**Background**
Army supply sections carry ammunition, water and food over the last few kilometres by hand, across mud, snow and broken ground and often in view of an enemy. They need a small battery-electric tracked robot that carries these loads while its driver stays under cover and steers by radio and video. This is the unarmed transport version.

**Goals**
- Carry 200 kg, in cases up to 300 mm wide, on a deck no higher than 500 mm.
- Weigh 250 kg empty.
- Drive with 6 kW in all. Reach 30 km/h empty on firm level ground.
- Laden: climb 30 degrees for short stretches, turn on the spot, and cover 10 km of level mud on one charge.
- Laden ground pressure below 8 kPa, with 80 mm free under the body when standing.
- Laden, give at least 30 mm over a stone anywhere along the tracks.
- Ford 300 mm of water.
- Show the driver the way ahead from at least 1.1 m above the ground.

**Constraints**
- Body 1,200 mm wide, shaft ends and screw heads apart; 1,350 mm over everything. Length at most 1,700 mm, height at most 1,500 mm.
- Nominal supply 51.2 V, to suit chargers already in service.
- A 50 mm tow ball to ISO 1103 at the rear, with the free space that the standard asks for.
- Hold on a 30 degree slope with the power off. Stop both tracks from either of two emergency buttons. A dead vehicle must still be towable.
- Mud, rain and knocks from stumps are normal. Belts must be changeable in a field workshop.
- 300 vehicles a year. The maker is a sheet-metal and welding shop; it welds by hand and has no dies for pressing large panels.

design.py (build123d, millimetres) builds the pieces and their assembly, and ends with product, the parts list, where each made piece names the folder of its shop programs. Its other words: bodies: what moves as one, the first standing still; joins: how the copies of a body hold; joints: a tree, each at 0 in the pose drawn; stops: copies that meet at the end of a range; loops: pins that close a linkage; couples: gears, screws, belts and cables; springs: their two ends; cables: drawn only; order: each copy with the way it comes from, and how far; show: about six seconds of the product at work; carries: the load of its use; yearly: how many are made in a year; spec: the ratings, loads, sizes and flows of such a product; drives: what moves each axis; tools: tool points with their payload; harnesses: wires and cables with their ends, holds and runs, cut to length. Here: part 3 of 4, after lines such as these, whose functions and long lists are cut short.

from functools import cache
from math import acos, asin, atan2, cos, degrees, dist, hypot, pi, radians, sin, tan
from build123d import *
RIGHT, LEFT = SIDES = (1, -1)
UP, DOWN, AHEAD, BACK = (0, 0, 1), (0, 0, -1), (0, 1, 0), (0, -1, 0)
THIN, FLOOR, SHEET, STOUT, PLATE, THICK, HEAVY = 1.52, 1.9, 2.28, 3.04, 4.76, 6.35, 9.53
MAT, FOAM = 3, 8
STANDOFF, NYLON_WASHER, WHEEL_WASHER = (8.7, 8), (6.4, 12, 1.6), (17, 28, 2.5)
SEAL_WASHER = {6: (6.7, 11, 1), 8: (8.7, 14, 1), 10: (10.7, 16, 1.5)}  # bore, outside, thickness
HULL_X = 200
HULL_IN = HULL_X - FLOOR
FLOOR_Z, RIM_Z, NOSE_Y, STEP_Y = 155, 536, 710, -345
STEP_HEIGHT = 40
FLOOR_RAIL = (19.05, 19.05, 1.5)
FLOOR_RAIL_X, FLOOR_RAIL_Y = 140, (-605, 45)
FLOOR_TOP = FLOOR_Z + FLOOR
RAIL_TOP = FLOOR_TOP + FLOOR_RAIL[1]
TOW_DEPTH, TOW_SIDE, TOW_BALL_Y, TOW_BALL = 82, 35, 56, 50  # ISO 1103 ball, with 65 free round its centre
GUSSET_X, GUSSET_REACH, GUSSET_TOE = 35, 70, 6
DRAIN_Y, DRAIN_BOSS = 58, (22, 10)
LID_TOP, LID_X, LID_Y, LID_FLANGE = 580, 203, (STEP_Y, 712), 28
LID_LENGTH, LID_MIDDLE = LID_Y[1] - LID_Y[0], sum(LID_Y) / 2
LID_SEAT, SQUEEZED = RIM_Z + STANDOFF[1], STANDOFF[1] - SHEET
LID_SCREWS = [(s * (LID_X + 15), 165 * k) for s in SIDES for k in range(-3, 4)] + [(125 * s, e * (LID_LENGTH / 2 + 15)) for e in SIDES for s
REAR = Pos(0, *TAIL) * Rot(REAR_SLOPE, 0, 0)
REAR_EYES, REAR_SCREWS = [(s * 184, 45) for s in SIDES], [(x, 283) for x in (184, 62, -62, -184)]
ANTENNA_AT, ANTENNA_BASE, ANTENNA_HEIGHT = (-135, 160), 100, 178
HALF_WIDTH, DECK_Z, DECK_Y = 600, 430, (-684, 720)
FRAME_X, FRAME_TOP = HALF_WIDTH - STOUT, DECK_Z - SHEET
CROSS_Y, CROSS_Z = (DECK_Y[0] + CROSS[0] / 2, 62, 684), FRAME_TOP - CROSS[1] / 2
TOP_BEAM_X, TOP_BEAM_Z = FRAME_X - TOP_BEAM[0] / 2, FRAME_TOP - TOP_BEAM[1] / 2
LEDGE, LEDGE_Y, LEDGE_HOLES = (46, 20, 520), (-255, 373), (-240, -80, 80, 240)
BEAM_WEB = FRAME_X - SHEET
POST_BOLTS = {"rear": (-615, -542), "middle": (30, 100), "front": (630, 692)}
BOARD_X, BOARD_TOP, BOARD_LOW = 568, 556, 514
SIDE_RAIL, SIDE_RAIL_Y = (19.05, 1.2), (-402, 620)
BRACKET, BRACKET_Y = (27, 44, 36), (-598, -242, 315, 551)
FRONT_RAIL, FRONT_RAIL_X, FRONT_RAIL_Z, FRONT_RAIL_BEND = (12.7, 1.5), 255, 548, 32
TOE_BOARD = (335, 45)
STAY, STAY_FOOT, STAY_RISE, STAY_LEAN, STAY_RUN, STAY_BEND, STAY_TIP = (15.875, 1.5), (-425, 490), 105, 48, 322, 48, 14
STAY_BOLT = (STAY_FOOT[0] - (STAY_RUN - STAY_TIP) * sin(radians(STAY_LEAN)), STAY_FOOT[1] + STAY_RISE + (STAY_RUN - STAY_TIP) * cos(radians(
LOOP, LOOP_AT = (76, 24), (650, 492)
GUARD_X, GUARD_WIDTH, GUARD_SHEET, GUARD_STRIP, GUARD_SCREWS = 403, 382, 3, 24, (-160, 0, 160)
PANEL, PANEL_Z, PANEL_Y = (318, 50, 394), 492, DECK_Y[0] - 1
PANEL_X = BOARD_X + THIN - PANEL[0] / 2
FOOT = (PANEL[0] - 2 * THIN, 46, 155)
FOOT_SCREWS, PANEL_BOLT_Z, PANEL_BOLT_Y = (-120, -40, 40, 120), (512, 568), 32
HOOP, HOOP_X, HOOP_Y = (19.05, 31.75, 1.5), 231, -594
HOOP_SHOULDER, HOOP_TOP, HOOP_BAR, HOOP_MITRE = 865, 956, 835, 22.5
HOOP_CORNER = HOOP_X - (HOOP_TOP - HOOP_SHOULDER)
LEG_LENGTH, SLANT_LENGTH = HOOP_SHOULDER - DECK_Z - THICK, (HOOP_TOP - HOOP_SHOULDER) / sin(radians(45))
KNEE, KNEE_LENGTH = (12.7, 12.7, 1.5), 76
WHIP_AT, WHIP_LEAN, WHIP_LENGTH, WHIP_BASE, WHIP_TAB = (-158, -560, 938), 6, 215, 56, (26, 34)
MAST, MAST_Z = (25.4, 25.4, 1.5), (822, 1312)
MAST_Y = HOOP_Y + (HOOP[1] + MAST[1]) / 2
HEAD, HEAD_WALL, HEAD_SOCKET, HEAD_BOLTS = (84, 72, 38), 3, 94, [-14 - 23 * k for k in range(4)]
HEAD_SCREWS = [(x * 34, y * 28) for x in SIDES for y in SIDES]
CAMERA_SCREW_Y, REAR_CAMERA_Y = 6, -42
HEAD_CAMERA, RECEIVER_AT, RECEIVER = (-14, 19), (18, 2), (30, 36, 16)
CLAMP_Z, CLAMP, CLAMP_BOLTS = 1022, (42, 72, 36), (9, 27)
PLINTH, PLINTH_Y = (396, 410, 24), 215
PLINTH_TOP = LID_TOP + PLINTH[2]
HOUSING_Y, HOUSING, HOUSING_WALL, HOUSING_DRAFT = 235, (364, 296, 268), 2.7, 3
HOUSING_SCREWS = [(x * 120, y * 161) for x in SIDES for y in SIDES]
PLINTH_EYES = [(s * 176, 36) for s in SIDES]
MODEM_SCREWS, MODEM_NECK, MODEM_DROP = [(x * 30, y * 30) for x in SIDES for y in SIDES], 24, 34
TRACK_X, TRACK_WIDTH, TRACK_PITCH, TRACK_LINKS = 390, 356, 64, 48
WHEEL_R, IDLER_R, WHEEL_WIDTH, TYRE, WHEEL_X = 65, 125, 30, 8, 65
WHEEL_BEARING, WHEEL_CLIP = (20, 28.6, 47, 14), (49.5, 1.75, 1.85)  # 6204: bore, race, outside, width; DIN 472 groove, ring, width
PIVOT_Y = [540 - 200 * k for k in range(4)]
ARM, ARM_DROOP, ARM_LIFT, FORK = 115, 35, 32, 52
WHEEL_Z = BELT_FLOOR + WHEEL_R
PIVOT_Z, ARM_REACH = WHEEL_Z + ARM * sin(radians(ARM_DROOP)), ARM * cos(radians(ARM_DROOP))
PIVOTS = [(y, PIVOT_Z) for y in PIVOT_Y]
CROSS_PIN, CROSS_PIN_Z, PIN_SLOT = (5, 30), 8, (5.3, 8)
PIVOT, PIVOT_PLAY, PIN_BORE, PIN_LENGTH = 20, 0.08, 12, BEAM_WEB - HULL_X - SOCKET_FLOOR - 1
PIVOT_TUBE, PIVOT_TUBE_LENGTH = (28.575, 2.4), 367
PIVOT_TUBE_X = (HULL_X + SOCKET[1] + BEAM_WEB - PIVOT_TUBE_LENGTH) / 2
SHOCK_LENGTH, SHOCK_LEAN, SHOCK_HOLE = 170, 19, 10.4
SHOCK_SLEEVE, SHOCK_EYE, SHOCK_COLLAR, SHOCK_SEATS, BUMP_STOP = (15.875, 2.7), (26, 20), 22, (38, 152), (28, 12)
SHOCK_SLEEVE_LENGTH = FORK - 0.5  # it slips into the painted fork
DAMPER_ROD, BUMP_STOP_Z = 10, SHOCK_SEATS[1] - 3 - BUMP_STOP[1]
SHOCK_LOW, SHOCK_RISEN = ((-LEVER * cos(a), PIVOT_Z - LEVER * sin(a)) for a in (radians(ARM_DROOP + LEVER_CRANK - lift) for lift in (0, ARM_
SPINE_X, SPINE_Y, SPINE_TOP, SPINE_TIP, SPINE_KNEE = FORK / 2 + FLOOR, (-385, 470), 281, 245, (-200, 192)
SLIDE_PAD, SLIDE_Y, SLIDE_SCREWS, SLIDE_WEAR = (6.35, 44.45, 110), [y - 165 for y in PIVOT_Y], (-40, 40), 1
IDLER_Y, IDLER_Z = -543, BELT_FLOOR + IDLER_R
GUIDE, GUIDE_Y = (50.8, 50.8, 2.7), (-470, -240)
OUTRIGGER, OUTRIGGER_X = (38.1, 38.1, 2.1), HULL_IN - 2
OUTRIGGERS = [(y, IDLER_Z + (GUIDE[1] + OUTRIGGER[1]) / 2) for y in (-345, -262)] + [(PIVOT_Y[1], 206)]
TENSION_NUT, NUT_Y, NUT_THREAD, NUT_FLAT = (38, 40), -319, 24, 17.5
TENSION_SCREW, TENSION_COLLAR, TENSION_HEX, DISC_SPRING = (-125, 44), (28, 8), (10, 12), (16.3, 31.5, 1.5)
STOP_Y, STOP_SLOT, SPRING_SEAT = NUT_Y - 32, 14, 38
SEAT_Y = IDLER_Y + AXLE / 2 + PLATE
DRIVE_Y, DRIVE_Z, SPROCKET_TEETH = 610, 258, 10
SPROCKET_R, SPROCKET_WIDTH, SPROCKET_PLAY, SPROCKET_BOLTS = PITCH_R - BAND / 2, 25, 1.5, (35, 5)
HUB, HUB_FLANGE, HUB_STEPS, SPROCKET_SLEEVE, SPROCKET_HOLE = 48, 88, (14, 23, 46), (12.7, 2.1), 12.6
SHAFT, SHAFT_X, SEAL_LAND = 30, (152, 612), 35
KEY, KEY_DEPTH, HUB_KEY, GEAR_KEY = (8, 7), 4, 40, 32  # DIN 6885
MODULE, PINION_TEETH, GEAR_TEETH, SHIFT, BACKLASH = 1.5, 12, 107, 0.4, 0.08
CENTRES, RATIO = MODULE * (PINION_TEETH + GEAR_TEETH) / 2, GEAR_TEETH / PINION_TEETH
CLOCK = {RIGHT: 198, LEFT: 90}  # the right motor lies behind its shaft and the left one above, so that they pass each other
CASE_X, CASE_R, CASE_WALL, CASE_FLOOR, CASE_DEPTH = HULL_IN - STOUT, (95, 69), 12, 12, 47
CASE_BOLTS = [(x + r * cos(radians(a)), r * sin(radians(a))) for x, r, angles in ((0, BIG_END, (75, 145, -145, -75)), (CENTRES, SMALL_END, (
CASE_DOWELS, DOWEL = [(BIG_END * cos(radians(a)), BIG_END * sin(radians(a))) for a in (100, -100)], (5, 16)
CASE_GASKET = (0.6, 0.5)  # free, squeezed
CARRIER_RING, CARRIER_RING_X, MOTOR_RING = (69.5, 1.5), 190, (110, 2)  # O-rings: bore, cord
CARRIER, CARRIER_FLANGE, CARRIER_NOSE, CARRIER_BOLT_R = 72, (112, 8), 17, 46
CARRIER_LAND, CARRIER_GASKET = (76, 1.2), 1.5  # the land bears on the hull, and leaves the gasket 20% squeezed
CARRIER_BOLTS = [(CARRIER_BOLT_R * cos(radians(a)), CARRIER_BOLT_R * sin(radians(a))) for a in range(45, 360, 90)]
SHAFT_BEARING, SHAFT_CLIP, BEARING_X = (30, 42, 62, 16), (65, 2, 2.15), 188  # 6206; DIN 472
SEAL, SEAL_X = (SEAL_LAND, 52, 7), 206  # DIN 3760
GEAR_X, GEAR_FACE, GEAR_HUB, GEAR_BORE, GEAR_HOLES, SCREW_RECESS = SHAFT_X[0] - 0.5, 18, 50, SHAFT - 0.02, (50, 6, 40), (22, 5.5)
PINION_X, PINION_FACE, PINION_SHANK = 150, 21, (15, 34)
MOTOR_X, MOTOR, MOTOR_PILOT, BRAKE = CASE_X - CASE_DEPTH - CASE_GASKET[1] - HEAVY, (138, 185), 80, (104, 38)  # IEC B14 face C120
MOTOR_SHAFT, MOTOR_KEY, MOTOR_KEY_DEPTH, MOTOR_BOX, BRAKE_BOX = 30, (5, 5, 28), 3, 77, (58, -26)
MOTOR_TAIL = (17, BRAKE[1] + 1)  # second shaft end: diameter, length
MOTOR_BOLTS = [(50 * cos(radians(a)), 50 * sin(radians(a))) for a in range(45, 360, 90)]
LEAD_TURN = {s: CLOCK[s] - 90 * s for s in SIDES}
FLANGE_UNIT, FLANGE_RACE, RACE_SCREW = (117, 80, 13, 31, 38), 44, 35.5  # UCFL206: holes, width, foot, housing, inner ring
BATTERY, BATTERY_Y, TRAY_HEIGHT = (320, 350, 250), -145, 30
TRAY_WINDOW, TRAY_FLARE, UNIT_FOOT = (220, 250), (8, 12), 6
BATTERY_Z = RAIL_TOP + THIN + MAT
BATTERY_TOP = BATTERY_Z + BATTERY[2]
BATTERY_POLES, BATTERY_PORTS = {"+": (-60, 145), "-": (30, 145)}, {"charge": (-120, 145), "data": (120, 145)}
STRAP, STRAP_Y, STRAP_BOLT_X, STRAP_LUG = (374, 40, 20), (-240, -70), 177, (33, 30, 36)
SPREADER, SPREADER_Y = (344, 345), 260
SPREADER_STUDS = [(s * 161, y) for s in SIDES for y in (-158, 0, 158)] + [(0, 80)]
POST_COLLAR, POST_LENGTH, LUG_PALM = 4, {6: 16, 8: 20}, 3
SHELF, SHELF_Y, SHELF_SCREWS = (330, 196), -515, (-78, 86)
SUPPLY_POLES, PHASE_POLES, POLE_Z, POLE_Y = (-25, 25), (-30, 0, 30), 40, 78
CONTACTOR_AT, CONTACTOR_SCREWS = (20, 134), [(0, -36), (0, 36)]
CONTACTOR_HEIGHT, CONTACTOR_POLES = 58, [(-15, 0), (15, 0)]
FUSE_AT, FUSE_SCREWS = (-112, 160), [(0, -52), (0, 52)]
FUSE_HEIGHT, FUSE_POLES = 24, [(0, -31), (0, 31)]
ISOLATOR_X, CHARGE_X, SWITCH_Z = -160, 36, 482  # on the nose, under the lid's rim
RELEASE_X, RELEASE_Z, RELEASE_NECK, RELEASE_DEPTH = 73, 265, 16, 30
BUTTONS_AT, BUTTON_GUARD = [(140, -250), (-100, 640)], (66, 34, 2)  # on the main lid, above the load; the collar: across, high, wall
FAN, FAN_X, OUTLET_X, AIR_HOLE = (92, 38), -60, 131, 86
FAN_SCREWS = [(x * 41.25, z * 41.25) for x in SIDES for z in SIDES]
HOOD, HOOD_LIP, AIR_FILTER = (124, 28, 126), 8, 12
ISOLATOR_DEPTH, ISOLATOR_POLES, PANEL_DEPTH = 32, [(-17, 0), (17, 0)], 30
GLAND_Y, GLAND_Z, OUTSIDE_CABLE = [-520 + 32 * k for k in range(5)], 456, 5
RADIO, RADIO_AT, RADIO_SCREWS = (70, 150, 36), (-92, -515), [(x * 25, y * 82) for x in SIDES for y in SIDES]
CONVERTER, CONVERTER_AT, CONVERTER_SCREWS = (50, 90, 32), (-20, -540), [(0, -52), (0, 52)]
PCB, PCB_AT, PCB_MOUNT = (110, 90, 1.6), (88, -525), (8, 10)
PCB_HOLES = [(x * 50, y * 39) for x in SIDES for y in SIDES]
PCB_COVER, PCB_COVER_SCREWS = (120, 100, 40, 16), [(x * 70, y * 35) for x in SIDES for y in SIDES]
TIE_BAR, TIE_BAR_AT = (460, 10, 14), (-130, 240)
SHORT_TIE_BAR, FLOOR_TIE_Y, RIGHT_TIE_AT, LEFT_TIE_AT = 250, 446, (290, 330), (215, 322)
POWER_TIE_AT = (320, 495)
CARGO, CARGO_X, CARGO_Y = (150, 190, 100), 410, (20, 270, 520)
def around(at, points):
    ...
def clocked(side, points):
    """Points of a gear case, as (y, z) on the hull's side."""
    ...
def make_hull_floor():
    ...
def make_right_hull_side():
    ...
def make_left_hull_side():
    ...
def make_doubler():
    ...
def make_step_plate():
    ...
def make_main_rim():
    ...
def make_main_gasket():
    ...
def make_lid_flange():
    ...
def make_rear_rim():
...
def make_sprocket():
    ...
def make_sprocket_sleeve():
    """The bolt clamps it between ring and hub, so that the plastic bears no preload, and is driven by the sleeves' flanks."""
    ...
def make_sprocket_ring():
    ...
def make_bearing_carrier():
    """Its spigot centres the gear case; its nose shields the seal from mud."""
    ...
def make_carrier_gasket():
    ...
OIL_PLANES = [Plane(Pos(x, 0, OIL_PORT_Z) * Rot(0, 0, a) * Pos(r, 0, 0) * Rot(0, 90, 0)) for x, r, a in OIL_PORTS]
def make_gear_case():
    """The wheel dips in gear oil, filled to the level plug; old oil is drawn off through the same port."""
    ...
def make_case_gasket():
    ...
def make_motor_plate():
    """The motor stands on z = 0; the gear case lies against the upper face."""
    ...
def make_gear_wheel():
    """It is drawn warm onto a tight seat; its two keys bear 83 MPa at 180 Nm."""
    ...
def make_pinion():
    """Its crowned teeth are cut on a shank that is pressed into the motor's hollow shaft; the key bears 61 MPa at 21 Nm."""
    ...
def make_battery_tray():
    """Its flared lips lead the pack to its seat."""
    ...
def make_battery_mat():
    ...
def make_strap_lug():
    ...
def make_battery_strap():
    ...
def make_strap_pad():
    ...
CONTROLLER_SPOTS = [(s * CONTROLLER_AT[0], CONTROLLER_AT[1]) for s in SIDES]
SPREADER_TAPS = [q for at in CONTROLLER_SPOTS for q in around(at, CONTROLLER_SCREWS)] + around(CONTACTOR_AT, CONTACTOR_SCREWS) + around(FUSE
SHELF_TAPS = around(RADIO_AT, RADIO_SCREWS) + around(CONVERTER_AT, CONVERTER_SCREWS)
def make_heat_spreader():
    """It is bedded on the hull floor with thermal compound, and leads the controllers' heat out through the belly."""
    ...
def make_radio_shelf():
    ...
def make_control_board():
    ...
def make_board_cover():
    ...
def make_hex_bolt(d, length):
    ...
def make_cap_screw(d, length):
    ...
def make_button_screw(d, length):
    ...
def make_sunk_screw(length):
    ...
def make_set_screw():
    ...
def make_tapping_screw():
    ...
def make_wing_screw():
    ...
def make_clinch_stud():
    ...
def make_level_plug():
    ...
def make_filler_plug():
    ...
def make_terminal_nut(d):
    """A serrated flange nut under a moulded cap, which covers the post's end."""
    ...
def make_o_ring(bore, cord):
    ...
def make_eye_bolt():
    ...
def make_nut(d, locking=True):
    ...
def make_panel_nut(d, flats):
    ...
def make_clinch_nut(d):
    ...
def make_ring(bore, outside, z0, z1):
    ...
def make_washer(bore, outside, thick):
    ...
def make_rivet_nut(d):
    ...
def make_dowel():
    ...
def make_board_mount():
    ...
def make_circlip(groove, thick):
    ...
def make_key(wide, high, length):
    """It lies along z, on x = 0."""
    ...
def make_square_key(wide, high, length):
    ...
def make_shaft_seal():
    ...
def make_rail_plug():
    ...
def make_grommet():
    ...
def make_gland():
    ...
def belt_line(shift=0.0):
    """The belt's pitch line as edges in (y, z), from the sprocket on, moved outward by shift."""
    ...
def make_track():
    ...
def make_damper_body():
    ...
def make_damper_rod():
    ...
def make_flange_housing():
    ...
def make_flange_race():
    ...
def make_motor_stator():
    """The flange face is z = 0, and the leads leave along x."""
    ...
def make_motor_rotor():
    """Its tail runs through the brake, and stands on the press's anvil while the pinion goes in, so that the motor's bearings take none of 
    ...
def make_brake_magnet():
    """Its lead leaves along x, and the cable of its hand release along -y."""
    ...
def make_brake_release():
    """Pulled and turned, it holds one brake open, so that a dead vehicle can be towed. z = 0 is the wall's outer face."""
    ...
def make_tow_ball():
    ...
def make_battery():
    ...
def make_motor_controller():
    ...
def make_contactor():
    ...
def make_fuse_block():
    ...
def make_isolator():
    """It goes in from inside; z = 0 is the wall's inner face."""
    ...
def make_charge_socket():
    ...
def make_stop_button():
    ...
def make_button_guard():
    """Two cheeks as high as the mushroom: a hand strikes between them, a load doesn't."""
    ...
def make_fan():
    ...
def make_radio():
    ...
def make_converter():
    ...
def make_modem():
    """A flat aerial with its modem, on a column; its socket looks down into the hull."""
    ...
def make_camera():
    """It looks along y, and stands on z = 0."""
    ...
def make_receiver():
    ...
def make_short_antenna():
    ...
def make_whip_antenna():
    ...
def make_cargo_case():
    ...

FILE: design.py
# ---------------------------------------------------------------- places

def facing(at, z, x=None):
    """A place whose z axis points that way."""
    return Location(Plane(at, x_dir=x or ((0, 1, 0) if abs(z[0]) > 0.9 else (1, 0, 0)), z_dir=z))


def outward(side, x, y, z, turn=0, way=1):
    """On that side of the vehicle, z pointing out (or in); x is turned up from the forward direction."""
    return facing((side * x, y, z), (side * way, 0, 0), (0, cos(radians(turn)), sin(radians(turn))))


def both(x, points, turn=0, way=1):
    return [outward(s, x, y, z, turn, way) for s in SIDES for y, z in points]


def on_deck(points, z, way=UP):
    return [facing((s * x, y, z), way) for s in SIDES for x, y in points]


def at_level(points, z, way=UP, frame=Pos()):
    return [frame * facing((x, y, z), way) for x, y in points]


def on_nose(points, y=NOSE_Y, way=AHEAD):
    return [facing((x, y, z), way) for x, z in points]


def in_tensioner(y, way=AHEAD):
    """On the idler guides' axes, x pointing out."""
    return [facing((s * TRACK_X, y, IDLER_Z), way, (s, 0, 0)) for s in SIDES]


def on_posts(name, z, points, lugs=(1, 1), way=1):
    """On the lugs that lie on a unit's terminal posts."""
    return [PLACES[name][0] * facing((*at, z + way * (POST_COLLAR + n * LUG_PALM)), (0, 0, way)) for at, n in zip(points, lugs)]


def on_shaft(*xs, way=1):
    return [outward(s, x, DRIVE_Y, DRIVE_Z, SHAFT_TURN, way) for s in SIDES for x in xs]


def on_case(x, points=((0, 0),), way=1):
    return [outward(s, x, y, z, CLOCK[s], way) for s in SIDES for y, z in clocked(s, points)]


def on_motor(x, turn):
    return [outward(s, x, *MOTOR_AT[s], turn[s]) for s in SIDES]


def on_wheels(axles, z=0.0):
    """The outer and the inner wheel of each axle, their open sides outward."""
    return [outward(s, TRACK_X + e * WHEEL_X, y, h, 0, e) * Pos(0, 0, z) for s in SIDES for y, h in axles for e in SIDES]


def on_shocks(z):
    return [Pos(s * TRACK_X, y + SHOCK_LOW[0], SHOCK_LOW[1]) * Rot(SHOCK_LEAN, 0, 0) * Pos(0, 0, z) for s in SIDES for y in PIVOT_Y]


def handed(x, y, z):
    """A piece that serves both sides, turned half round about z."""
    return [Pos(s * x, y, z) * Rot(0, 0, 90 - 90 * s) for s in SIDES]


def rolled(x, y, z):
    """A piece that serves both sides, turned over about y."""
    return [Pos(s * x, y, z) * Rot(0, 90 - 90 * s, 0) for s in SIDES]


def paired(x, y=0, z=0):
    return [Pos(s * x, y, z) for s in SIDES]


FIRST_LUG = belt_line()[0] @ 0
SHAFT_TURN = degrees(atan2(FIRST_LUG.Y - DRIVE_Z, FIRST_LUG.X - DRIVE_Y))
MOTOR_AT = {s: clocked(s, [(CENTRES, 0)])[0] for s in SIDES}
ROTOR_TURN = {s: CLOCK[s] + 180 + 180 / PINION_TEETH - (SHAFT_TURN - CLOCK[s]) * RATIO for s in SIDES}
ROAD_AXLES, IDLER_AXLE = [(y - ARM_REACH, WHEEL_Z) for y in PIVOT_Y], [(IDLER_Y, IDLER_Z)]
AXLES = ROAD_AXLES + IDLER_AXLE
POST_SPOTS = [(y, TOP_BEAM_Z) for pair in POST_BOLTS.values() for y in pair]
LID, REAR_TOP = Pos(0, LID_MIDDLE, 0), STANDOFF[1] + THIN
FOAM_GIVE = (FOAM - SQUEEZED) / 2  # foam has its free thickness, and reaches so far into each face that it presses on
SLIDE_SPOTS = [(TRACK_X, y + dy) for y in SLIDE_Y for dy in SLIDE_SCREWS]
TOW = Pos(0, TOW_AT.X, TOW_AT.Y - THICK / 2)
HEAD_AT, CLAMP_AT = Pos(0, MAST_Y, MAST_Z[1]), Pos(0, MAST_Y, CLAMP_Z)
WHIP = Pos(WHIP_AT) * Rot(0, -WHIP_LEAN, 0)
KNEE_REACH = KNEE_LENGTH / 2 * sin(radians(45)) + HOOP[0] / 2
PANEL_BOLTS = [(s * PANEL_X, e, PANEL_Y + PANEL_BOLT_Y, z) for s in SIDES for e in SIDES for z in PANEL_BOLT_Z[:2 if e == s else 1]]
TIE_BOLT = (PANEL_Y + PANEL_BOLT_Y, PANEL_BOLT_Z[1])
STRAP_Z, SPREADER_TOP, SHELF_TOP = BATTERY_TOP + SQUEEZED, FLOOR_TOP + THICK, RAIL_TOP + PLATE
PCB_Z = SHELF_TOP + PCB_MOUNT[1]
STRAP_SPOTS = [(STRAP_BOLT_X, y) for y in STRAP_Y]

PLACES = {
    "Hull floor": [Pos()],
    "Right hull side": [Pos(HULL_X - FLOOR / 2, 0, 0)],
    "Left hull side": [Pos(FLOOR / 2 - HULL_X, 0, 0)],
    "Doubler": on_case(CASE_X),
    "Step plate": [facing((0, STEP_Y, RIM_Z - STEP_HEIGHT / 2), AHEAD)],
    "Main rim": [LID * Pos(0, 0, RIM_Z)],
    "Rear rim": [REAR],
    "Tow ledge": [TOW],
    "Tow gusset": paired(GUSSET_X),
    "Drain boss": [Pos(0, DRAIN_Y, FLOOR_TOP - DRAIN_BOSS[1])],
    "Spreader stud": at_level(around((0, SPREADER_Y), SPREADER_STUDS), FLOOR_Z),
    "Fan nut": on_nose(around((FAN_X, SWITCH_Z), FAN_SCREWS)),
    "Air hood": [Pos(x, NOSE_Y, RIM_Z - HOOD[2]) for x in (FAN_X, OUTLET_X)],
    "Air filter": [Pos(x, NOSE_Y + (HOOD[1] - THIN) / 2, RIM_Z - HOOD[2] + THIN) for x in (FAN_X, OUTLET_X)],
    "Floor rail": paired(FLOOR_RAIL_X, 0, RAIL_TOP - FLOOR_RAIL[1] / 2),
    "Tie bar": both(HULL_IN, [TIE_BAR_AT], way=-1),
    "Short tie bar": [outward(RIGHT, HULL_IN, *RIGHT_TIE_AT, 0, -1), outward(LEFT, HULL_IN, *LEFT_TIE_AT, 90, -1), Pos(0, FLOOR_TIE_Y, FLOOR_TOP)],
    "Power tie bar": [outward(LEFT, HULL_IN, *POWER_TIE_AT, way=-1)],
    "Battery tray": [Pos(0, BATTERY_Y, RAIL_TOP)],
    "Strap lug": [Pos(s * HULL_IN, y, STRAP_Z) * Rot(0, 0, 90 - 90 * s) for s in SIDES for y in STRAP_Y],
    "Rear cross member": [Pos(0, CROSS_Y[0], CROSS_Z)],
    "Cross member": [Pos(0, y, CROSS_Z) for y in CROSS_Y[1:]],
    "Right top beam": [Pos(TOP_BEAM_X, 0, TOP_BEAM_Z)],
    "Left top beam": [Pos(-TOP_BEAM_X, 0, TOP_BEAM_Z)],
    "Deck ledge": [Pos(s * HULL_X, y, FRAME_TOP) * Rot(0, 0, 90 - 90 * s) for s in SIDES for y in LEDGE_Y],
    "Hoop ledge": handed(HULL_X, HOOP_Y, FRAME_TOP - THICK),
    "Pin socket": both(HULL_X, PIVOTS),
    "Cross pin": [at * facing((0, -CROSS_PIN[1] / 2, CROSS_PIN_Z), AHEAD) for at in both(HULL_X, PIVOTS)],
    "Outrigger": both(OUTRIGGER_X, OUTRIGGERS),
    "Outrigger plug": both(BEAM_WEB - HEAVY, OUTRIGGERS),
    "Idler guide": rolled(TRACK_X, 0, IDLER_Z),
    "Guide cap": on_deck([(TRACK_X, GUIDE_Y[1])], IDLER_Z, AHEAD),
    "Spine": paired(TRACK_X),
    "Spine cheek": paired(TRACK_X),
    "Spine nut": on_deck(SLIDE_SPOTS, SPINE_TOP - FLOOR, DOWN),
    "Slide pad": [facing((s * TRACK_X, y, SPINE_TOP + SLIDE_PAD[0] / 2), AHEAD, UP) for s in SIDES for y in SLIDE_Y],
    "Slide pad screw": on_deck(SLIDE_SPOTS, SPINE_TOP + SLIDE_PAD[0] - SLIDE_WEAR),

    "Rim standoff": at_level(LID_SCREWS, RIM_Z, UP, LID),
    "Rear rim standoff": at_level(REAR_EYES + REAR_SCREWS, 0, UP, REAR),
    "Ledge nut": on_deck(LEDGE_SPOTS, FRAME_TOP - THIN, DOWN),
    "Lug nut": on_deck(STRAP_SPOTS, STRAP_Z - SHEET, DOWN),
    "Floor rivet nut": on_deck([(FLOOR_RAIL_X, y) for y in FLOOR_RAIL_HOLES], RAIL_TOP),
    "Deck rivet nut": on_deck(CROSS_SPOTS + BRACKET_SPOTS + FOOT_SPOTS, FRAME_TOP),
    "Guard rivet nut": on_deck([(GUARD_X + x, DECK_Y[0]) for x in GUARD_SCREWS], CROSS_Z, BACK),
    "Post rivet nut": both(FRAME_X, POST_SPOTS),
    "Drain washer": at_level([(0, DRAIN_Y)], FLOOR_TOP - DRAIN_BOSS[1], DOWN),
    "Drain plug": at_level([(0, DRAIN_Y)], FLOOR_TOP - DRAIN_BOSS[1] - SEAL_WASHER[10][2], DOWN),
    "Tow ball": at_level([(0, -TOW_BALL_Y)], THICK, UP, TOW),
    "Tow ball nut": at_level([(0, -TOW_BALL_Y)], 0, DOWN, TOW),

    "Gear case": on_case(CASE_X, way=-1),
    "Case dowel": on_case(CASE_X - CASE_DEPTH - DOWEL[1] / 2, CASE_DOWELS),
    "Case gasket": on_case(CASE_X - CASE_DEPTH - sum(CASE_GASKET) / 2),
    "Filler plug": [at * port.location * Pos(0, 0, 2) for at, port in zip(on_case(CASE_X, way=-1), OIL_PLANES)],
    "Level plug": [at * port.location for at, port in zip(on_case(CASE_X, way=-1), OIL_PLANES[::-1])],
    "Bearing carrier": on_case(HULL_X),
    "Carrier O-ring": on_case(CARRIER_RING_X),
    "Carrier gasket": on_case(HULL_X - (CARRIER_GASKET - CARRIER_LAND[1]) / 2),
    "Carrier washer": on_case(HULL_X + CARRIER_FLANGE[1], CARRIER_BOLTS),
    "Carrier screw": on_case(HULL_X + CARRIER_FLANGE[1] + SEAL_WASHER[8][2], CARRIER_BOLTS),
    "Case washer": on_case(HULL_X, CASE_BOLTS),
    "Case screw": on_case(HULL_X + SEAL_WASHER[6][2], CASE_BOLTS),
    "Shaft seal": on_case(SEAL_X),
    "Shaft bearing outer": on_case(BEARING_X),
    "Shaft bearing inner": on_shaft(BEARING_X),
    "Shaft circlip": on_case(BEARING_X - SHAFT_CLIP[1]),
    "Drive shaft": on_shaft(0),
    "Gear key": [at * Rot(0, 0, turn) * Pos(SHAFT / 2 - KEY_DEPTH, 0, 0) for at in on_shaft(KEYWAYS[0][0]) for turn in (0, 180)],
    "Hub key": [at * Pos(SHAFT / 2 - KEY_DEPTH, 0, 0) for at in on_shaft(KEYWAYS[1][0], KEYWAYS[2][0])],
    "Gear wheel": on_shaft(GEAR_X),
    "Gear washer": on_shaft(GEAR_X, way=-1),
    "Gear screw": on_shaft(GEAR_X - 3, way=-1),
    "Motor plate": on_case(MOTOR_X),
    "Motor screw": on_case(MOTOR_X + HEAVY, around((CENTRES, 0), MOTOR_BOLTS)),
    "Motor stator": on_motor(MOTOR_X, LEAD_TURN),
    "Motor O-ring": on_motor(MOTOR_X - 0.375 * MOTOR_RING[1], LEAD_TURN),
    "Motor rotor": on_motor(MOTOR_X, ROTOR_TURN),
    "Brake magnet": on_motor(MOTOR_X - MOTOR[1], LEAD_TURN),
    "Brake disc": on_motor(MOTOR_X - MOTOR[1], ROTOR_TURN),
    "Pinion": on_motor(PINION_X, ROTOR_TURN),
    "Pinion key": [at * Pos(PINION_SHANK[0] / 2 - MOTOR_KEY_DEPTH, 0, 0) for at in on_motor(PINION_X - PINION_SHANK[1] / 2, ROTOR_TURN)],
    "Sprocket hub": on_shaft(*HUB_X),
    "Sprocket": [at * Pos(0, 0, HUB_STEPS[1]) for at in on_shaft(*HUB_X)],
    "Sprocket sleeve": [at * Pos(0, 0, HUB_STEPS[1]) * spot for at in on_shaft(*HUB_X) for spot in PolarLocations(*SPROCKET_BOLTS, start_angle=36)],
    "Sprocket ring": [at * Pos(0, 0, HUB_STEPS[1] + SPROCKET_WIDTH) for at in on_shaft(*HUB_X)],
    "Sprocket bolt": [at * Pos(0, 0, HUB_STEPS[1] + SPROCKET_WIDTH + STOUT) * spot for at in on_shaft(*HUB_X) for spot in PolarLocations(*SPROCKET_BOLTS, start_angle=36)],
    "Hub set screw": [at * facing((KEY_TOP + 6, 0, HUB_STEPS[0] / 2), (1, 0, 0)) for at in on_shaft(*HUB_X)],
    "Flange bearing housing": both(FRAME_X, [(DRIVE_Y, DRIVE_Z)], 90, -1),
    "Flange bearing inner": on_shaft(FRAME_X, way=-1),
    "Race set screw": [at * facing(((SHAFT - 0.03) / 2 + 6, 0, 0), (1, 0, 0)) for at in on_shaft(FRAME_X - RACE_SCREW)],
    "Flange bearing screw": both(HALF_WIDTH, FLANGE_BOLTS),
    "Flange bearing nut": both(FRAME_X - FLANGE_UNIT[2], FLANGE_BOLTS, way=-1),
    "Track": paired(TRACK_X),

    "Pivot pin": both(BEAM_WEB - PIN_LENGTH, PIVOTS),
    "Pivot tube": both(PIVOT_TUBE_X, PIVOTS),
    "Inner bush": both(PIVOT_TUBE_X, PIVOTS),
    "Outer bush": both(PIVOT_TUBE_X + PIVOT_TUBE_LENGTH, PIVOTS, way=-1),
    "Arm plate": [outward(s, TRACK_X + e * (FORK + PLATE) / 2, y, z, 180 + ARM_DROOP, s) for s in SIDES for y, z in PIVOTS for e in SIDES],
    "Wheel axle": both(TRACK_X, AXLES),
    "Damper rod": on_shocks(0),
    "Damper body": on_shocks(0),
    "Shock spring": on_shocks(SHOCK_SEATS[0]),
    "Bump stop": on_shocks(BUMP_STOP_Z),
    "Top shock sleeve": both(TRACK_X - SHOCK_SLEEVE_LENGTH / 2, TOP_EYES),
    "Top shock bolt": both(TRACK_X + SPINE_X, TOP_EYES),
    "Top shock nut": both(TRACK_X - SPINE_X, TOP_EYES, way=-1),
    "Low shock sleeve": both(TRACK_X - SHOCK_SLEEVE_LENGTH / 2, LOW_EYES),
    "Low shock bolt": both(TRACK_X + FORK / 2 + PLATE, LOW_EYES),
    "Low shock nut": both(TRACK_X - FORK / 2 - PLATE, LOW_EYES, way=-1),
    "Road wheel": on_wheels(ROAD_AXLES),
    "Road tyre": on_wheels(ROAD_AXLES),
    "Idler wheel": on_wheels(IDLER_AXLE),
    "Idler tyre": on_wheels(IDLER_AXLE),
    "Wheel bearing outer": on_wheels(AXLES, -WHEEL_BEARING[3] / 2),
    "Wheel bearing inner": on_wheels(AXLES, -WHEEL_BEARING[3] / 2),
    "Wheel circlip": on_wheels(AXLES, WHEEL_BEARING[3] / 2),
    "Wheel washer": on_wheels(AXLES, WHEEL_BEARING[3] / 2),
    "Wheel nut": on_wheels(AXLES, WHEEL_BEARING[3] / 2 + WHEEL_WASHER[2]),
    "Idler slider": rolled(TRACK_X, 0, IDLER_Z),
    "Spring seat": in_tensioner(SEAT_Y - PLATE),
    "Tension spring": in_tensioner(SEAT_Y),
    "Tension nut": in_tensioner(NUT_Y, BACK),
    "Tension screw": in_tensioner(GUIDE_Y[1]),
    "Disc spring": in_tensioner(GUIDE_Y[1] + THICK),
    "Tension lock nut": in_tensioner(GUIDE_Y[1] + THICK + DISC_SPRING[2]),
    "Slider stop screw": both(TRACK_X + NUT_FLAT, [(STOP_Y, IDLER_Z)]),

    "Right lower beam": [Pos(FRAME_X, 0, 0)],
    "Left lower beam": [Pos(-FRAME_X, 0, 0)],
    "Rear post": paired(FRAME_X + SHEET / 2),
    "Middle post": paired(FRAME_X + SHEET / 2),
    "Front post": paired(FRAME_X + STOUT / 2),
    "Post bolt": [outward(s, HALF_WIDTH if y in POST_BOLTS["front"] else FRAME_X + SHEET, y, z) for s in SIDES for y, z in POST_SPOTS],
    "Beam bolt": both(FRAME_X, OUTRIGGERS),
    "Pivot bolt": both(FRAME_X, PIVOTS),
    "Deck panel": rolled(0, 0, DECK_Z - SHEET / 2),
    "Deck screw": on_deck(LEDGE_SPOTS + CROSS_SPOTS[:2] + CROSS_SPOTS[3:], DECK_Z),
    "Deck side": paired(BOARD_X + THIN / 2),
    "Side rail": on_deck([(BOARD_X + THIN / 2, SIDE_RAIL_Y[0])], BOARD_TOP + SIDE_RAIL[0] / 2, AHEAD),
    "Rail plug": [facing((s * (BOARD_X + THIN / 2), y, BOARD_TOP + SIDE_RAIL[0] / 2), way) for s in SIDES for y, way in zip(SIDE_RAIL_Y, (BACK, AHEAD))],
    "Side bracket": [Pos(s * (BOARD_X + THIN), y, DECK_Z) * Rot(0, 0, 90 - 90 * s) for s in SIDES for y in BRACKET_Y],
    "Front rail": handed(FRONT_RAIL_X, CROSS_Y[2], DECK_Z + STOUT),
    "Toe board": on_deck([(BOARD_X - TOE_BOARD[0] / 2, CROSS_Y[2] + FRONT_RAIL[0] / 2)], DECK_Z + STOUT + TOE_BOARD[1] / 2, AHEAD),
    "Rail foot": handed(FRONT_RAIL_X, CROSS_Y[2], DECK_Z),
    "Panel stay": paired(BOARD_X - STAY[0] / 2, *STAY_FOOT),
    "Stay plug": [at * Rot(STAY_LEAN, 0, 0) for at in paired(BOARD_X - STAY[0] / 2, *STAY_BOLT)],
    "Lashing loop": both(BOARD_X + THIN, [LOOP_AT], 90),
    "Bracket screw": on_deck(BRACKET_SPOTS + CROSS_SPOTS[2:3], DECK_Z + STOUT),
    "Stay screw": both(BOARD_X + THIN, [STAY_BOLT]),
    "Stay nut": both(BOARD_X - STAY[0], [STAY_BOLT], way=-1),
    "Mudguard": paired(GUARD_X, DECK_Y[0], CROSS_Z),
    "Guard strip": on_deck([(GUARD_X, DECK_Y[0] - GUARD_SHEET)], CROSS_Z, BACK),
    "Mudguard screw": on_deck([(GUARD_X + x, DECK_Y[0] - GUARD_SHEET - SHEET) for x in GUARD_SCREWS], CROSS_Z, BACK),
    "Panel foot": paired(PANEL_X, PANEL_Y + THIN, DECK_Z),
    "Panel foot screw": on_deck(FOOT_SPOTS, DECK_Z + THIN),
    "Upright panel": paired(PANEL_X, PANEL_Y, PANEL_Z),
    "Panel bolt": [facing((x + e * PANEL[0] / 2, y, z), (e, 0, 0)) for x, e, y, z in PANEL_BOLTS],
    "Panel nut": [facing((x + e * (FOOT[0] / 2 - THIN), y, z), (-e, 0, 0)) for x, e, y, z in PANEL_BOLTS],

    "Hoop foot": paired(HOOP_X, HOOP_Y, DECK_Z),
    "Hoop leg": [at * Rot(0, 0, 180) for at in handed(HOOP_X, HOOP_Y, HOOP_SHOULDER - LEG_LENGTH / 2)],
    "Hoop slant": [at * Rot(0, -45, 180) for at in handed((HOOP_X + HOOP_CORNER) / 2, HOOP_Y, (HOOP_SHOULDER + HOOP_TOP) / 2)],
    "Hoop top": [Pos(0, HOOP_Y, HOOP_TOP) * Rot(0, 90, 0)],
    "Hoop crossbar": [Pos(0, HOOP_Y, HOOP_BAR) * Rot(0, 90, 0)],
    "Hoop knee": [at * Rot(0, -45, 0) for at in handed(HOOP_X - KNEE_REACH, HOOP_Y, HOOP_BAR - KNEE_REACH)],
    "Hoop plate": [Pos(-HOOP_X - 6, HOOP_Y - HOOP[1] / 2, HOOP_BAR - 3)],
    "Whip tab": [WHIP],
    "Panel tie": rolled(0, 0, TIE_BOLT[1]),
    "Tie bolt": both(PANEL_X - PANEL[0] / 2 - STOUT, [TIE_BOLT], way=-1),
    "Tie nut": both(PANEL_X - FOOT[0] / 2 + THIN, [TIE_BOLT]),
    "Hoop screw": on_deck(HOOP_SPOTS, DECK_Z + THICK),
    "Whip antenna": [WHIP],
    "Whip nut": [WHIP * Pos(0, 0, SHEET)],
    "Mast": [Pos(0, MAST_Y, 0)],
    "Mast sleeve": [facing((0, HOOP_Y - HOOP[1] / 2 + HOOP[2], z), AHEAD) for z in (HOOP_BAR, HOOP_TOP)],
    "Mast screw": [facing((0, HOOP_Y - HOOP[1] / 2, z), BACK) for z in (HOOP_BAR, HOOP_TOP)],
    "Mast nut": [facing((0, MAST_Y + MAST[1] / 2, z), AHEAD) for z in (HOOP_BAR, HOOP_TOP)],
    "Mast head": [HEAD_AT],
    "Head screw": [HEAD_AT * outward(LEFT, HEAD_NECK / 2, 0, z) for z in HEAD_BOLTS[::2]],
    "Long head screw": [HEAD_AT * outward(LEFT, HEAD_NECK / 2, 0, z) for z in HEAD_BOLTS[1::2]],
    "Head nut": [HEAD_AT * outward(RIGHT, HEAD_NECK / 2, 0, z) for z in HEAD_BOLTS],
    "Front camera": [HEAD_AT * Pos(*HEAD_CAMERA, HEAD_WALL)],
    "Front camera screw": at_level([(HEAD_CAMERA[0], HEAD_CAMERA[1] + CAMERA_SCREW_Y)], 0, DOWN, HEAD_AT),
    "Navigation receiver": [HEAD_AT * Pos(*RECEIVER_AT, HEAD_WALL)],
    "Mast cap": [HEAD_AT * Pos(0, 0, HEAD[2])],
    "Cap screw": at_level(HEAD_SCREWS, HEAD[2] + 3, UP, HEAD_AT),
    "Camera clamp": [CLAMP_AT],
    "Clamp screw": [CLAMP_AT * outward(LEFT, CLAMP[0] / 2, 0, z) for z in CLAMP_BOLTS],
    "Clamp nut": [CLAMP_AT * outward(RIGHT, CLAMP[0] / 2, 0, z) for z in CLAMP_BOLTS],
    "Rear camera": [CLAMP_AT * Pos(0, REAR_CAMERA_Y + CAMERA_SCREW_Y, 0) * Rot(180, 0, 0)],
    "Rear camera screw": at_level([(0, REAR_CAMERA_Y)], 6, UP, CLAMP_AT),

    "Main gasket": [LID * Pos(0, 0, RIM_Z + SHEET - FOAM_GIVE)],
    "Lid flange": [LID * Pos(0, 0, LID_SEAT)],
    "Main lid": [LID * Pos(0, 0, LID_SEAT + SHEET)],
    "Lid grommet": [Pos(0, HOUSING_Y, LID_TOP)],
    "Lid screw": at_level(LID_SCREWS[:-2], LID_SEAT + SHEET, UP, LID),
    "Lid wing screw": at_level(LID_SCREWS[-2:], LID_SEAT + SHEET, UP, LID),
    "Plinth": [Pos(0, PLINTH_Y, LID_TOP)],
    "Plinth nut": at_level(around((0, HOUSING_Y), HOUSING_SCREWS + MODEM_SCREWS), PLINTH_TOP - SHEET, DOWN),
    "Plinth eye nut": at_level(PLINTH_EYES, PLINTH_TOP - SHEET, DOWN),
    "Plinth eye": at_level(PLINTH_EYES, PLINTH_TOP),
    "Modem": [Pos(0, HOUSING_Y, PLINTH_TOP)],
    "Modem screw": at_level(around((0, HOUSING_Y), MODEM_SCREWS), PLINTH_TOP + UNIT_FOOT),
    "Housing": [Pos(0, HOUSING_Y, PLINTH_TOP)],
    "Housing screw": at_level(around((0, HOUSING_Y), HOUSING_SCREWS), PLINTH_TOP + HOUSING_WALL),
    "Rear gasket": [REAR * Pos(0, 0, SHEET - FOAM_GIVE)],
    "Rear lid": [REAR * Pos(0, 0, STANDOFF[1])],
    "Rear lid washer": at_level(REAR_EYES + REAR_SCREWS, REAR_TOP, UP, REAR),
    "Rear lid screw": at_level(REAR_SCREWS, REAR_TOP + NYLON_WASHER[2], UP, REAR),
    "Rear lid eye": at_level(REAR_EYES, REAR_TOP + NYLON_WASHER[2], UP, REAR),
    "Short antenna": at_level([ANTENNA_AT], REAR_TOP, UP, REAR),

    "Battery mat": [Pos(0, BATTERY_Y, RAIL_TOP + THIN)],
    "Battery": [Pos(0, BATTERY_Y, BATTERY_Z)],
    "Strap pad": [Pos(0, y, BATTERY_TOP - FOAM_GIVE) for y in STRAP_Y],
    "Battery strap": [Pos(0, y, STRAP_Z) for y in STRAP_Y],
    "Strap screw": on_deck(STRAP_SPOTS, STRAP_Z + SHEET),
    "Heat spreader": [Pos(0, SPREADER_Y, FLOOR_TOP)],
    "Spreader nut": at_level(around((0, SPREADER_Y), SPREADER_STUDS), SPREADER_TOP),
    "Motor controller": at_level(CONTROLLER_SPOTS, SPREADER_TOP),
    "Contactor": at_level([CONTACTOR_AT], SPREADER_TOP),
    "Fuse block": at_level([FUSE_AT], SPREADER_TOP),
    "Power unit screw": at_level(SPREADER_TAPS, SPREADER_TOP + UNIT_FOOT),
    "Radio shelf": [Pos(0, SHELF_Y, RAIL_TOP)],
    "Shelf screw": on_deck([(FLOOR_RAIL_X, y) for y in FLOOR_RAIL_HOLES], SHELF_TOP),
    "Radio": at_level([RADIO_AT], SHELF_TOP),
    "Converter": at_level([CONVERTER_AT], SHELF_TOP),
    "Shelf unit screw": at_level(SHELF_TAPS, SHELF_TOP + UNIT_FOOT),
    "Board mount": at_level(around(PCB_AT, PCB_HOLES), SHELF_TOP),
    "Control board": at_level([PCB_AT], PCB_Z),
    "Board screw": at_level(around(PCB_AT, PCB_HOLES), PCB_Z + PCB[2]),
    "Board cover": at_level([PCB_AT], SHELF_TOP),
    "Cover screw": at_level(around(PCB_AT, PCB_COVER_SCREWS), SHELF_TOP + THIN),
    "Isolator": on_nose([(ISOLATOR_X, SWITCH_Z)], NOSE_Y - FLOOR),
    "Isolator nut": on_nose([(ISOLATOR_X, SWITCH_Z)]),
    "Charge socket": on_nose([(CHARGE_X, SWITCH_Z)]),
    "Charge socket nut": on_nose([(CHARGE_X, SWITCH_Z)], NOSE_Y - FLOOR, BACK),
    "Stop button": at_level(BUTTONS_AT, LID_TOP + BUTTON_GUARD[2]),
    "Button guard": at_level(BUTTONS_AT, LID_TOP),
    "Stop button nut": at_level(BUTTONS_AT, LID_TOP - FLOOR, DOWN),
    "Gland": [outward(LEFT, HULL_X, y, GLAND_Z) for y in GLAND_Y],
    "Gland nut": [outward(LEFT, HULL_IN, y, GLAND_Z, way=-1) for y in GLAND_Y],
    "Brake release": on_nose([(-s * RELEASE_X, RELEASE_Z) for s in SIDES]),
    "Release nut": on_nose([(-s * RELEASE_X, RELEASE_Z) for s in SIDES], NOSE_Y - FLOOR, BACK),
    "Fan": on_nose([(FAN_X, SWITCH_Z)], NOSE_Y - FLOOR, BACK),
    "Fan screw": on_nose(around((FAN_X, SWITCH_Z), FAN_SCREWS), NOSE_Y - FLOOR - FAN[1], BACK),
    "Cargo case": [Pos(CARGO_X, y, DECK_Z) for y in CARGO_Y],
}
PLACES["Pack post nut"] = on_posts("Battery", BATTERY[2], BATTERY_POLES.values(), (1, 2))
PLACES["Contactor post nut"] = on_posts("Contactor", CONTACTOR_HEIGHT, CONTACTOR_POLES, (1, 2))
PLACES["Fuse post nut"] = on_posts("Fuse block", FUSE_HEIGHT, FUSE_POLES)
PLACES["Isolator post nut"] = on_posts("Isolator", -ISOLATOR_DEPTH, ISOLATOR_POLES, way=-1)
PLACES["Supply nut"] = [at * facing((x, -POLE_Y - LUG_PALM * n, POLE_Z), BACK) for at, lugs in zip(PLACES["Motor controller"], ((1, 1), (1, 2))) for x, n in zip(SUPPLY_POLES, lugs)]
PLACES["Phase nut"] = [at * facing((x, POLE_Y + LUG_PALM, POLE_Z), AHEAD) for at in PLACES["Motor controller"] for x in PHASE_POLES]


def copies(name, piece):
    return [place * piece for place in PLACES[name]]


if __name__ == "__main__":
    assembly = Compound(children=[
        *copies("Hull floor", make_hull_floor()),  # Hull floor
        *copies("Right hull side", make_right_hull_side()),  # Right hull side
        *copies("Left hull side", make_left_hull_side()),  # Left hull side
        *copies("Doubler", make_doubler()),  # Doubler
        *copies("Step plate", make_step_plate()),  # Step plate
        *copies("Main rim", make_main_rim()),  # Main rim
        *copies("Rear rim", make_rear_rim()),  # Rear rim
        *copies("Tow ledge", make_tow_ledge()),  # Tow ledge
        *copies("Tow gusset", make_tow_gusset()),  # Tow gusset
        *copies("Drain boss", make_drain_boss()),  # Drain boss
        *copies("Spreader stud", make_clinch_stud()),  # Spreader stud
        *copies("Fan nut", make_clinch_nut(4)),  # Fan nut
        *copies("Air hood", make_air_hood()),  # Air hood
        *copies("Air filter", make_air_filter()),  # Air filter
        *copies("Floor rail", make_floor_rail()),  # Floor rail
        *copies("Tie bar", make_tie_bar()),  # Tie bar
        *copies("Short tie bar", make_short_tie_bar()),  # Short tie bar
        *copies("Power tie bar", make_tie_bar()),  # Power tie bar
        *copies("Battery tray", make_battery_tray()),  # Battery tray
        *copies("Strap lug", make_strap_lug()),  # Strap lug
        *copies("Rear cross member", make_rear_cross_member()),  # Rear cross member
        *copies("Cross member", make_cross_member()),  # Cross member
        *copies("Right top beam", make_right_top_beam()),  # Right top beam
        *copies("Left top beam", make_left_top_beam()),  # Left top beam
        *copies("Deck ledge", make_deck_ledge()),  # Deck ledge
        *copies("Hoop ledge", make_hoop_ledge()),  # Hoop ledge
        *copies("Pin socket", make_pin_socket()),  # Pin socket
        *copies("Cross pin", make_washer(3, *CROSS_PIN)),  # Cross pin
        *copies("Outrigger", make_outrigger()),  # Outrigger
        *copies("Outrigger plug", make_outrigger_plug()),  # Outrigger plug
        *copies("Idler guide", make_idler_guide()),  # Idler guide
        *copies("Guide cap", make_guide_cap()),  # Guide cap
        *copies("Spine", make_spine()),  # Spine
        *copies("Spine cheek", make_spine_cheek()),  # Spine cheek
        *copies("Spine nut", make_clinch_nut(6)),  # Spine nut
        *copies("Slide pad", make_slide_pad()),  # Slide pad
        *copies("Slide pad screw", make_sunk_screw(12)),  # Slide pad screw
        *copies("Rim standoff", make_washer(6, *STANDOFF)),  # Rim standoff
        *copies("Rear rim standoff", make_washer(6, *STANDOFF)),  # Rear rim standoff
        *copies("Ledge nut", make_clinch_nut(6)),  # Ledge nut
        *copies("Lug nut", make_clinch_nut(6)),  # Lug nut
        *copies("Floor rivet nut", make_rivet_nut(6)),  # Floor rivet nut
        *copies("Deck rivet nut", make_rivet_nut(6)),  # Deck rivet nut
        *copies("Guard rivet nut", make_rivet_nut(6)),  # Guard rivet nut
        *copies("Post rivet nut", make_rivet_nut(10)),  # Post rivet nut
        *copies("Drain washer", make_washer(*SEAL_WASHER[10])),  # Drain washer
        *copies("Drain plug", make_hex_bolt(10, 12)),  # Drain plug
        *copies("Tow ball", make_tow_ball()),  # Tow ball
        *copies("Tow ball nut", make_nut(16)),  # Tow ball nut
        *copies("Gear case", make_gear_case()),  # Gear case
        *copies("Case dowel", make_dowel()),  # Case dowel
        *copies("Case gasket", make_case_gasket()),  # Case gasket
        *copies("Filler plug", make_filler_plug()),  # Filler plug
        *copies("Level plug", make_level_plug()),  # Level plug
        *copies("Bearing carrier", make_bearing_carrier()),  # Bearing carrier
        *copies("Carrier O-ring", make_o_ring(*CARRIER_RING)),  # Carrier O-ring
        *copies("Carrier gasket", make_carrier_gasket()),  # Carrier gasket
        *copies("Carrier washer", make_washer(*SEAL_WASHER[8])),  # Carrier washer
        *copies("Carrier screw", make_cap_screw(8, 25)),  # Carrier screw
        *copies("Case washer", make_washer(*SEAL_WASHER[6])),  # Case washer
        *copies("Case screw", make_cap_screw(6, 60)),  # Case screw
        *copies("Shaft seal", make_shaft_seal()),  # Shaft seal
        *copies("Shaft bearing outer", make_ring(SHAFT_BEARING[1] + 0.1, SHAFT_BEARING[2], 0, SHAFT_BEARING[3])),  # Shaft bearing outer
        *copies("Shaft bearing inner", make_ring(*SHAFT_BEARING[:2], 0, SHAFT_BEARING[3])),  # Shaft bearing inner
        *copies("Shaft circlip", make_circlip(*SHAFT_CLIP[:2])),  # Shaft circlip
        *copies("Drive shaft", make_drive_shaft()),  # Drive shaft
        *copies("Gear key", make_square_key(*KEY, GEAR_KEY)),  # Gear key
        *copies("Hub key", make_key(*KEY, HUB_KEY)),  # Hub key
        *copies("Gear wheel", make_gear_wheel()),  # Gear wheel
        *copies("Gear washer", make_ring(8.4, 40, 0, 3)),  # Gear washer
        *copies("Gear screw", make_hex_bolt(8, 20)),  # Gear screw
        *copies("Motor plate", make_motor_plate()),  # Motor plate
        *copies("Motor screw", make_sunk_screw(20)),  # Motor screw
        *copies("Motor stator", make_motor_stator()),  # Motor stator
        *copies("Motor O-ring", make_o_ring(*MOTOR_RING)),  # Motor O-ring
        *copies("Motor rotor", make_motor_rotor()),  # Motor rotor
        *copies("Brake magnet", make_brake_magnet()),  # Brake magnet
        *copies("Brake disc", make_ring(MOTOR_TAIL[0], 86, -16, -6)),  # Brake disc
        *copies("Pinion", make_pinion()),  # Pinion
        *copies("Pinion key", make_key(*MOTOR_KEY)),  # Pinion key
        *copies("Sprocket hub", make_sprocket_hub()),  # Sprocket hub
        *copies("Sprocket", make_sprocket()),  # Sprocket

        *copies("Sprocket sleeve", make_sprocket_sleeve()),  # Sprocket sleeve
        *copies("Sprocket ring", make_sprocket_ring()),  # Sprocket ring
        *copies("Sprocket bolt", make_hex_bolt(8, 40)),  # Sprocket bolt
        *copies("Hub set screw", make_set_screw()),  # Hub set screw
        *copies("Flange bearing housing", make_flange_housing()),  # Flange bearing housing
        *copies("Flange bearing inner", make_flange_race()),  # Flange bearing inner
        *copies("Race set screw", make_set_screw()),  # Race set screw
        *copies("Flange bearing screw", make_hex_bolt(14, 35)),  # Flange bearing screw
        *copies("Flange bearing nut", make_nut(14)),  # Flange bearing nut
        *copies("Track", make_track()),  # Track
        *copies("Pivot pin", make_pivot_pin()),  # Pivot pin
        *copies("Pivot tube", make_pivot_tube()),  # Pivot tube
        *copies("Inner bush", make_pivot_bush()),  # Inner bush
        *copies("Outer bush", make_pivot_bush()),  # Outer bush
        *copies("Arm plate", make_arm_plate()),  # Arm plate
        *copies("Wheel axle", make_wheel_axle()),  # Wheel axle
        *copies("Damper rod", make_damper_rod()),  # Damper rod
        *copies("Damper body", make_damper_body()),  # Damper body
        *copies("Shock spring", make_shock_spring()),  # Shock spring
        *copies("Bump stop", make_bump_stop()),  # Bump stop
        *copies("Top shock sleeve", make_shock_sleeve()),  # Top shock sleeve
        *copies("Top shock bolt", make_hex_bolt(10, 70)),  # Top shock bolt
        *copies("Top shock nut", make_nut(10)),  # Top shock nut
        *copies("Low shock sleeve", make_shock_sleeve()),  # Low shock sleeve
        *copies("Low shock bolt", make_hex_bolt(10, 75)),  # Low shock bolt
        *copies("Low shock nut", make_nut(10)),  # Low shock nut
        *copies("Road wheel", make_road_wheel()),  # Road wheel
        *copies("Road tyre", make_road_tyre()),  # Road tyre
        *copies("Idler wheel", make_idler_wheel()),  # Idler wheel
        *copies("Idler tyre", make_idler_tyre()),  # Idler tyre
        *copies("Wheel bearing outer", make_ring(WHEEL_BEARING[1] + 0.1, WHEEL_BEARING[2], 0, WHEEL_BEARING[3])),  # Wheel bearing outer
        *copies("Wheel bearing inner", make_ring(*WHEEL_BEARING[:2], 0, WHEEL_BEARING[3])),  # Wheel bearing inner
        *copies("Wheel circlip", make_circlip(*WHEEL_CLIP[:2])),  # Wheel circlip
        *copies("Wheel washer", make_washer(*WHEEL_WASHER)),  # Wheel washer
        *copies("Wheel nut", make_nut(16)),  # Wheel nut
        *copies("Idler slider", make_idler_slider()),  # Idler slider
        *copies("Spring seat", make_spring_seat()),  # Spring seat
        *copies("Tension spring", make_tension_spring()),  # Tension spring
        *copies("Tension nut", make_tension_nut()),  # Tension nut
        *copies("Tension screw", make_tension_screw()),  # Tension screw
        *copies("Disc spring", make_washer(*DISC_SPRING)),  # Disc spring
        *copies("Tension lock nut", make_nut(16)),  # Tension lock nut
        *copies("Slider stop screw", make_cap_screw(8, 8)),  # Slider stop screw
        *copies("Right lower beam", make_right_lower_beam()),  # Right lower beam
        *copies("Left lower beam", make_left_lower_beam()),  # Left lower beam
        *copies("Rear post", make_rear_post()),  # Rear post
        *copies("Middle post", make_middle_post()),  # Middle post
        *copies("Front post", make_front_post()),  # Front post
        *copies("Post bolt", make_hex_bolt(10, 20)),  # Post bolt
        *copies("Beam bolt", make_hex_bolt(10, 20)),  # Beam bolt
        *copies("Pivot bolt", make_hex_bolt(14, 20)),  # Pivot bolt
        *copies("Deck panel", make_deck_panel()),  # Deck panel
        *copies("Deck screw", make_button_screw(6, 12)),  # Deck screw
        *copies("Deck side", make_deck_side()),  # Deck side
        *copies("Side rail", make_side_rail()),  # Side rail
        *copies("Rail plug", make_rail_plug()),  # Rail plug
        *copies("Side bracket", make_side_bracket()),  # Side bracket
        *copies("Front rail", make_front_rail()),  # Front rail
        *copies("Toe board", make_toe_board()),  # Toe board
        *copies("Rail foot", make_rail_foot()),  # Rail foot
        *copies("Panel stay", make_panel_stay()),  # Panel stay
        *copies("Stay plug", make_stay_plug()),  # Stay plug
        *copies("Lashing loop", make_lashing_loop()),  # Lashing loop
        *copies("Bracket screw", make_cap_screw(6, 16)),  # Bracket screw
        *copies("Stay screw", make_button_screw(6, 25)),  # Stay screw
        *copies("Stay nut", make_nut(6)),  # Stay nut
        *copies("Mudguard", make_mudguard()),  # Mudguard
        *copies("Guard strip", make_guard_strip()),  # Guard strip
        *copies("Mudguard screw", make_button_screw(6, 16)),  # Mudguard screw
        *copies("Panel foot", make_panel_foot()),  # Panel foot
        *copies("Panel foot screw", make_cap_screw(6, 16)),  # Panel foot screw
        *copies("Upright panel", make_upright_panel()),  # Upright panel
        *copies("Panel bolt", make_hex_bolt(6, 12)),  # Panel bolt
        *copies("Panel nut", make_nut(6)),  # Panel nut
        *copies("Hoop foot", make_hoop_foot()),  # Hoop foot
        *copies("Hoop leg", make_hoop_leg()),  # Hoop leg
        *copies("Hoop slant", make_hoop_slant()),  # Hoop slant
        *copies("Hoop top", make_hoop_top()),  # Hoop top
        *copies("Hoop crossbar", make_hoop_crossbar()),  # Hoop crossbar
        *copies("Hoop knee", make_hoop_knee()),  # Hoop knee
        *copies("Hoop plate", make_hoop_plate()),  # Hoop plate
        *copies("Whip tab", make_whip_tab()),  # Whip tab
        *copies("Panel tie", make_panel_tie()),  # Panel tie
        *copies("Tie bolt", make_hex_bolt(6, 16)),  # Tie bolt
        *copies("Tie nut", make_nut(6)),  # Tie nut
        *copies("Hoop screw", make_cap_screw(6, 16)),  # Hoop screw
        *copies("Whip antenna", make_whip_antenna()),  # Whip antenna
        *copies("Whip nut", make_panel_nut(10, 14)),  # Whip nut
        *copies("Mast", make_mast()),  # Mast
        *copies("Mast sleeve", make_mast_sleeve()),  # Mast sleeve
        *copies("Mast screw", make_button_screw(6, 65)),  # Mast screw
        *copies("Mast nut", make_nut(6)),  # Mast nut
        *copies("Mast head", make_mast_head()),  # Mast head
        *copies("Head screw", make_cap_screw(5, 40)),  # Head screw
        *copies("Long head screw", make_cap_screw(5, 50)),  # Long head screw
        *copies("Head nut", make_nut(5)),  # Head nut
        *copies("Front camera", make_camera()),  # Front camera
        *copies("Front camera screw", make_cap_screw(4, 8)),  # Front camera screw
        *copies("Navigation receiver", make_receiver()),  # Navigation receiver
        *copies("Mast cap", make_mast_cap()),  # Mast cap
        *copies("Cap screw", make_tapping_screw()),  # Cap screw
        *copies("Camera clamp", make_camera_clamp()),  # Camera clamp
        *copies("Clamp screw", make_cap_screw(5, 50)),  # Clamp screw
        *copies("Clamp nut", make_nut(5)),  # Clamp nut
        *copies("Rear camera", make_camera()),  # Rear camera
        *copies("Rear camera screw", make_cap_screw(4, 12)),  # Rear camera screw
        *copies("Main gasket", make_main_gasket()),  # Main gasket
        *copies("Lid flange", make_lid_flange()),  # Lid flange
        *copies("Main lid", make_main_lid()),  # Main lid
        *copies("Lid grommet", make_grommet()),  # Lid grommet
        *copies("Lid screw", make_button_screw(6, 10)),  # Lid screw
        *copies("Lid wing screw", make_wing_screw()),  # Lid wing screw
        *copies("Plinth", make_plinth()),  # Plinth
        *copies("Plinth nut", make_clinch_nut(5)),  # Plinth nut
        *copies("Plinth eye nut", make_clinch_nut(6)),  # Plinth eye nut
        *copies("Plinth eye", make_eye_bolt()),  # Plinth eye
        *copies("Modem", make_modem()),  # Modem
        *copies("Modem screw", make_cap_screw(5, 12)),  # Modem screw
        *copies("Housing", make_housing()),  # Housing
        *copies("Housing screw", make_button_screw(5, 10)),  # Housing screw
        *copies("Rear gasket", make_rear_gasket()),  # Rear gasket
        *copies("Rear lid", make_rear_lid()),  # Rear lid
        *copies("Rear lid washer", make_washer(*NYLON_WASHER)),  # Rear lid washer
        *copies("Rear lid screw", make_button_screw(6, 12)),  # Rear lid screw
        *copies("Rear lid eye", make_eye_bolt()),  # Rear lid eye
        *copies("Short antenna", make_short_antenna()),  # Short antenna
        *copies("Battery mat", make_battery_mat()),  # Battery mat
        *copies("Battery", make_battery()),  # Battery
        *copies("Strap pad", make_strap_pad()),  # Strap pad
        *copies("Battery strap", make_battery_strap()),  # Battery strap
        *copies("Strap screw", make_cap_screw(6, 10)),  # Strap screw
        *copies("Heat spreader", make_heat_spreader()),  # Heat spreader
        *copies("Spreader nut", make_nut(6)),  # Spreader nut
        *copies("Motor controller", make_motor_controller()),  # Motor controller
        *copies("Contactor", make_contactor()),  # Contactor
        *copies("Fuse block", make_fuse_block()),  # Fuse block
        *copies("Power unit screw", make_cap_screw(5, 12)),  # Power unit screw
        *copies("Radio shelf", make_radio_shelf()),  # Radio shelf
        *copies("Shelf screw", make_cap_screw(6, 16)),  # Shelf screw
        *copies("Radio", make_radio()),  # Radio
        *copies("Converter", make_converter()),  # Converter
        *copies("Shelf unit screw", make_cap_screw(4, 12)),  # Shelf unit screw
        *copies("Board mount", make_board_mount()),  # Board mount
        *copies("Control board", make_control_board()),  # Control board
        *copies("Board screw", make_cap_screw(3, 5)),  # Board screw
        *copies("Board cover", make_board_cover()),  # Board cover
        *copies("Cover screw", make_cap_screw(4, 8)),  # Cover screw
        *copies("Isolator", make_isolator()),  # Isolator
        *copies("Isolator nut", make_panel_nut(22, 27)),  # Isolator nut
        *copies("Charge socket", make_charge_socket()),  # Charge socket
        *copies("Charge socket nut", make_panel_nut(22, 27)),  # Charge socket nut
        *copies("Stop button", make_stop_button()),  # Stop button
        *copies("Button guard", make_button_guard()),  # Button guard
        *copies("Stop button nut", make_panel_nut(22, 27)),  # Stop button nut
        *copies("Gland", make_gland()),  # Gland
        *copies("Gland nut", make_panel_nut(16, 19)),  # Gland nut
        *copies("Brake release", make_brake_release()),  # Brake release
        *copies("Release nut", make_panel_nut(16, 19)),  # Release nut
        *copies("Fan", make_fan()),  # Fan
        *copies("Fan screw", make_cap_screw(4, 45)),  # Fan screw
        *copies("Pack post nut", make_terminal_nut(8)),  # Pack post nut
        *copies("Contactor post nut", make_terminal_nut(8)),  # Contactor post nut
        *copies("Fuse post nut", make_terminal_nut(8)),  # Fuse post nut
        *copies("Isolator post nut", make_terminal_nut(8)),  # Isolator post nut
        *copies("Supply nut", make_terminal_nut(6)),  # Supply nut
        *copies("Phase nut", make_terminal_nut(6)),  # Phase nut
        *copies("Cargo case", make_cargo_case()),  # Cargo case
    ])
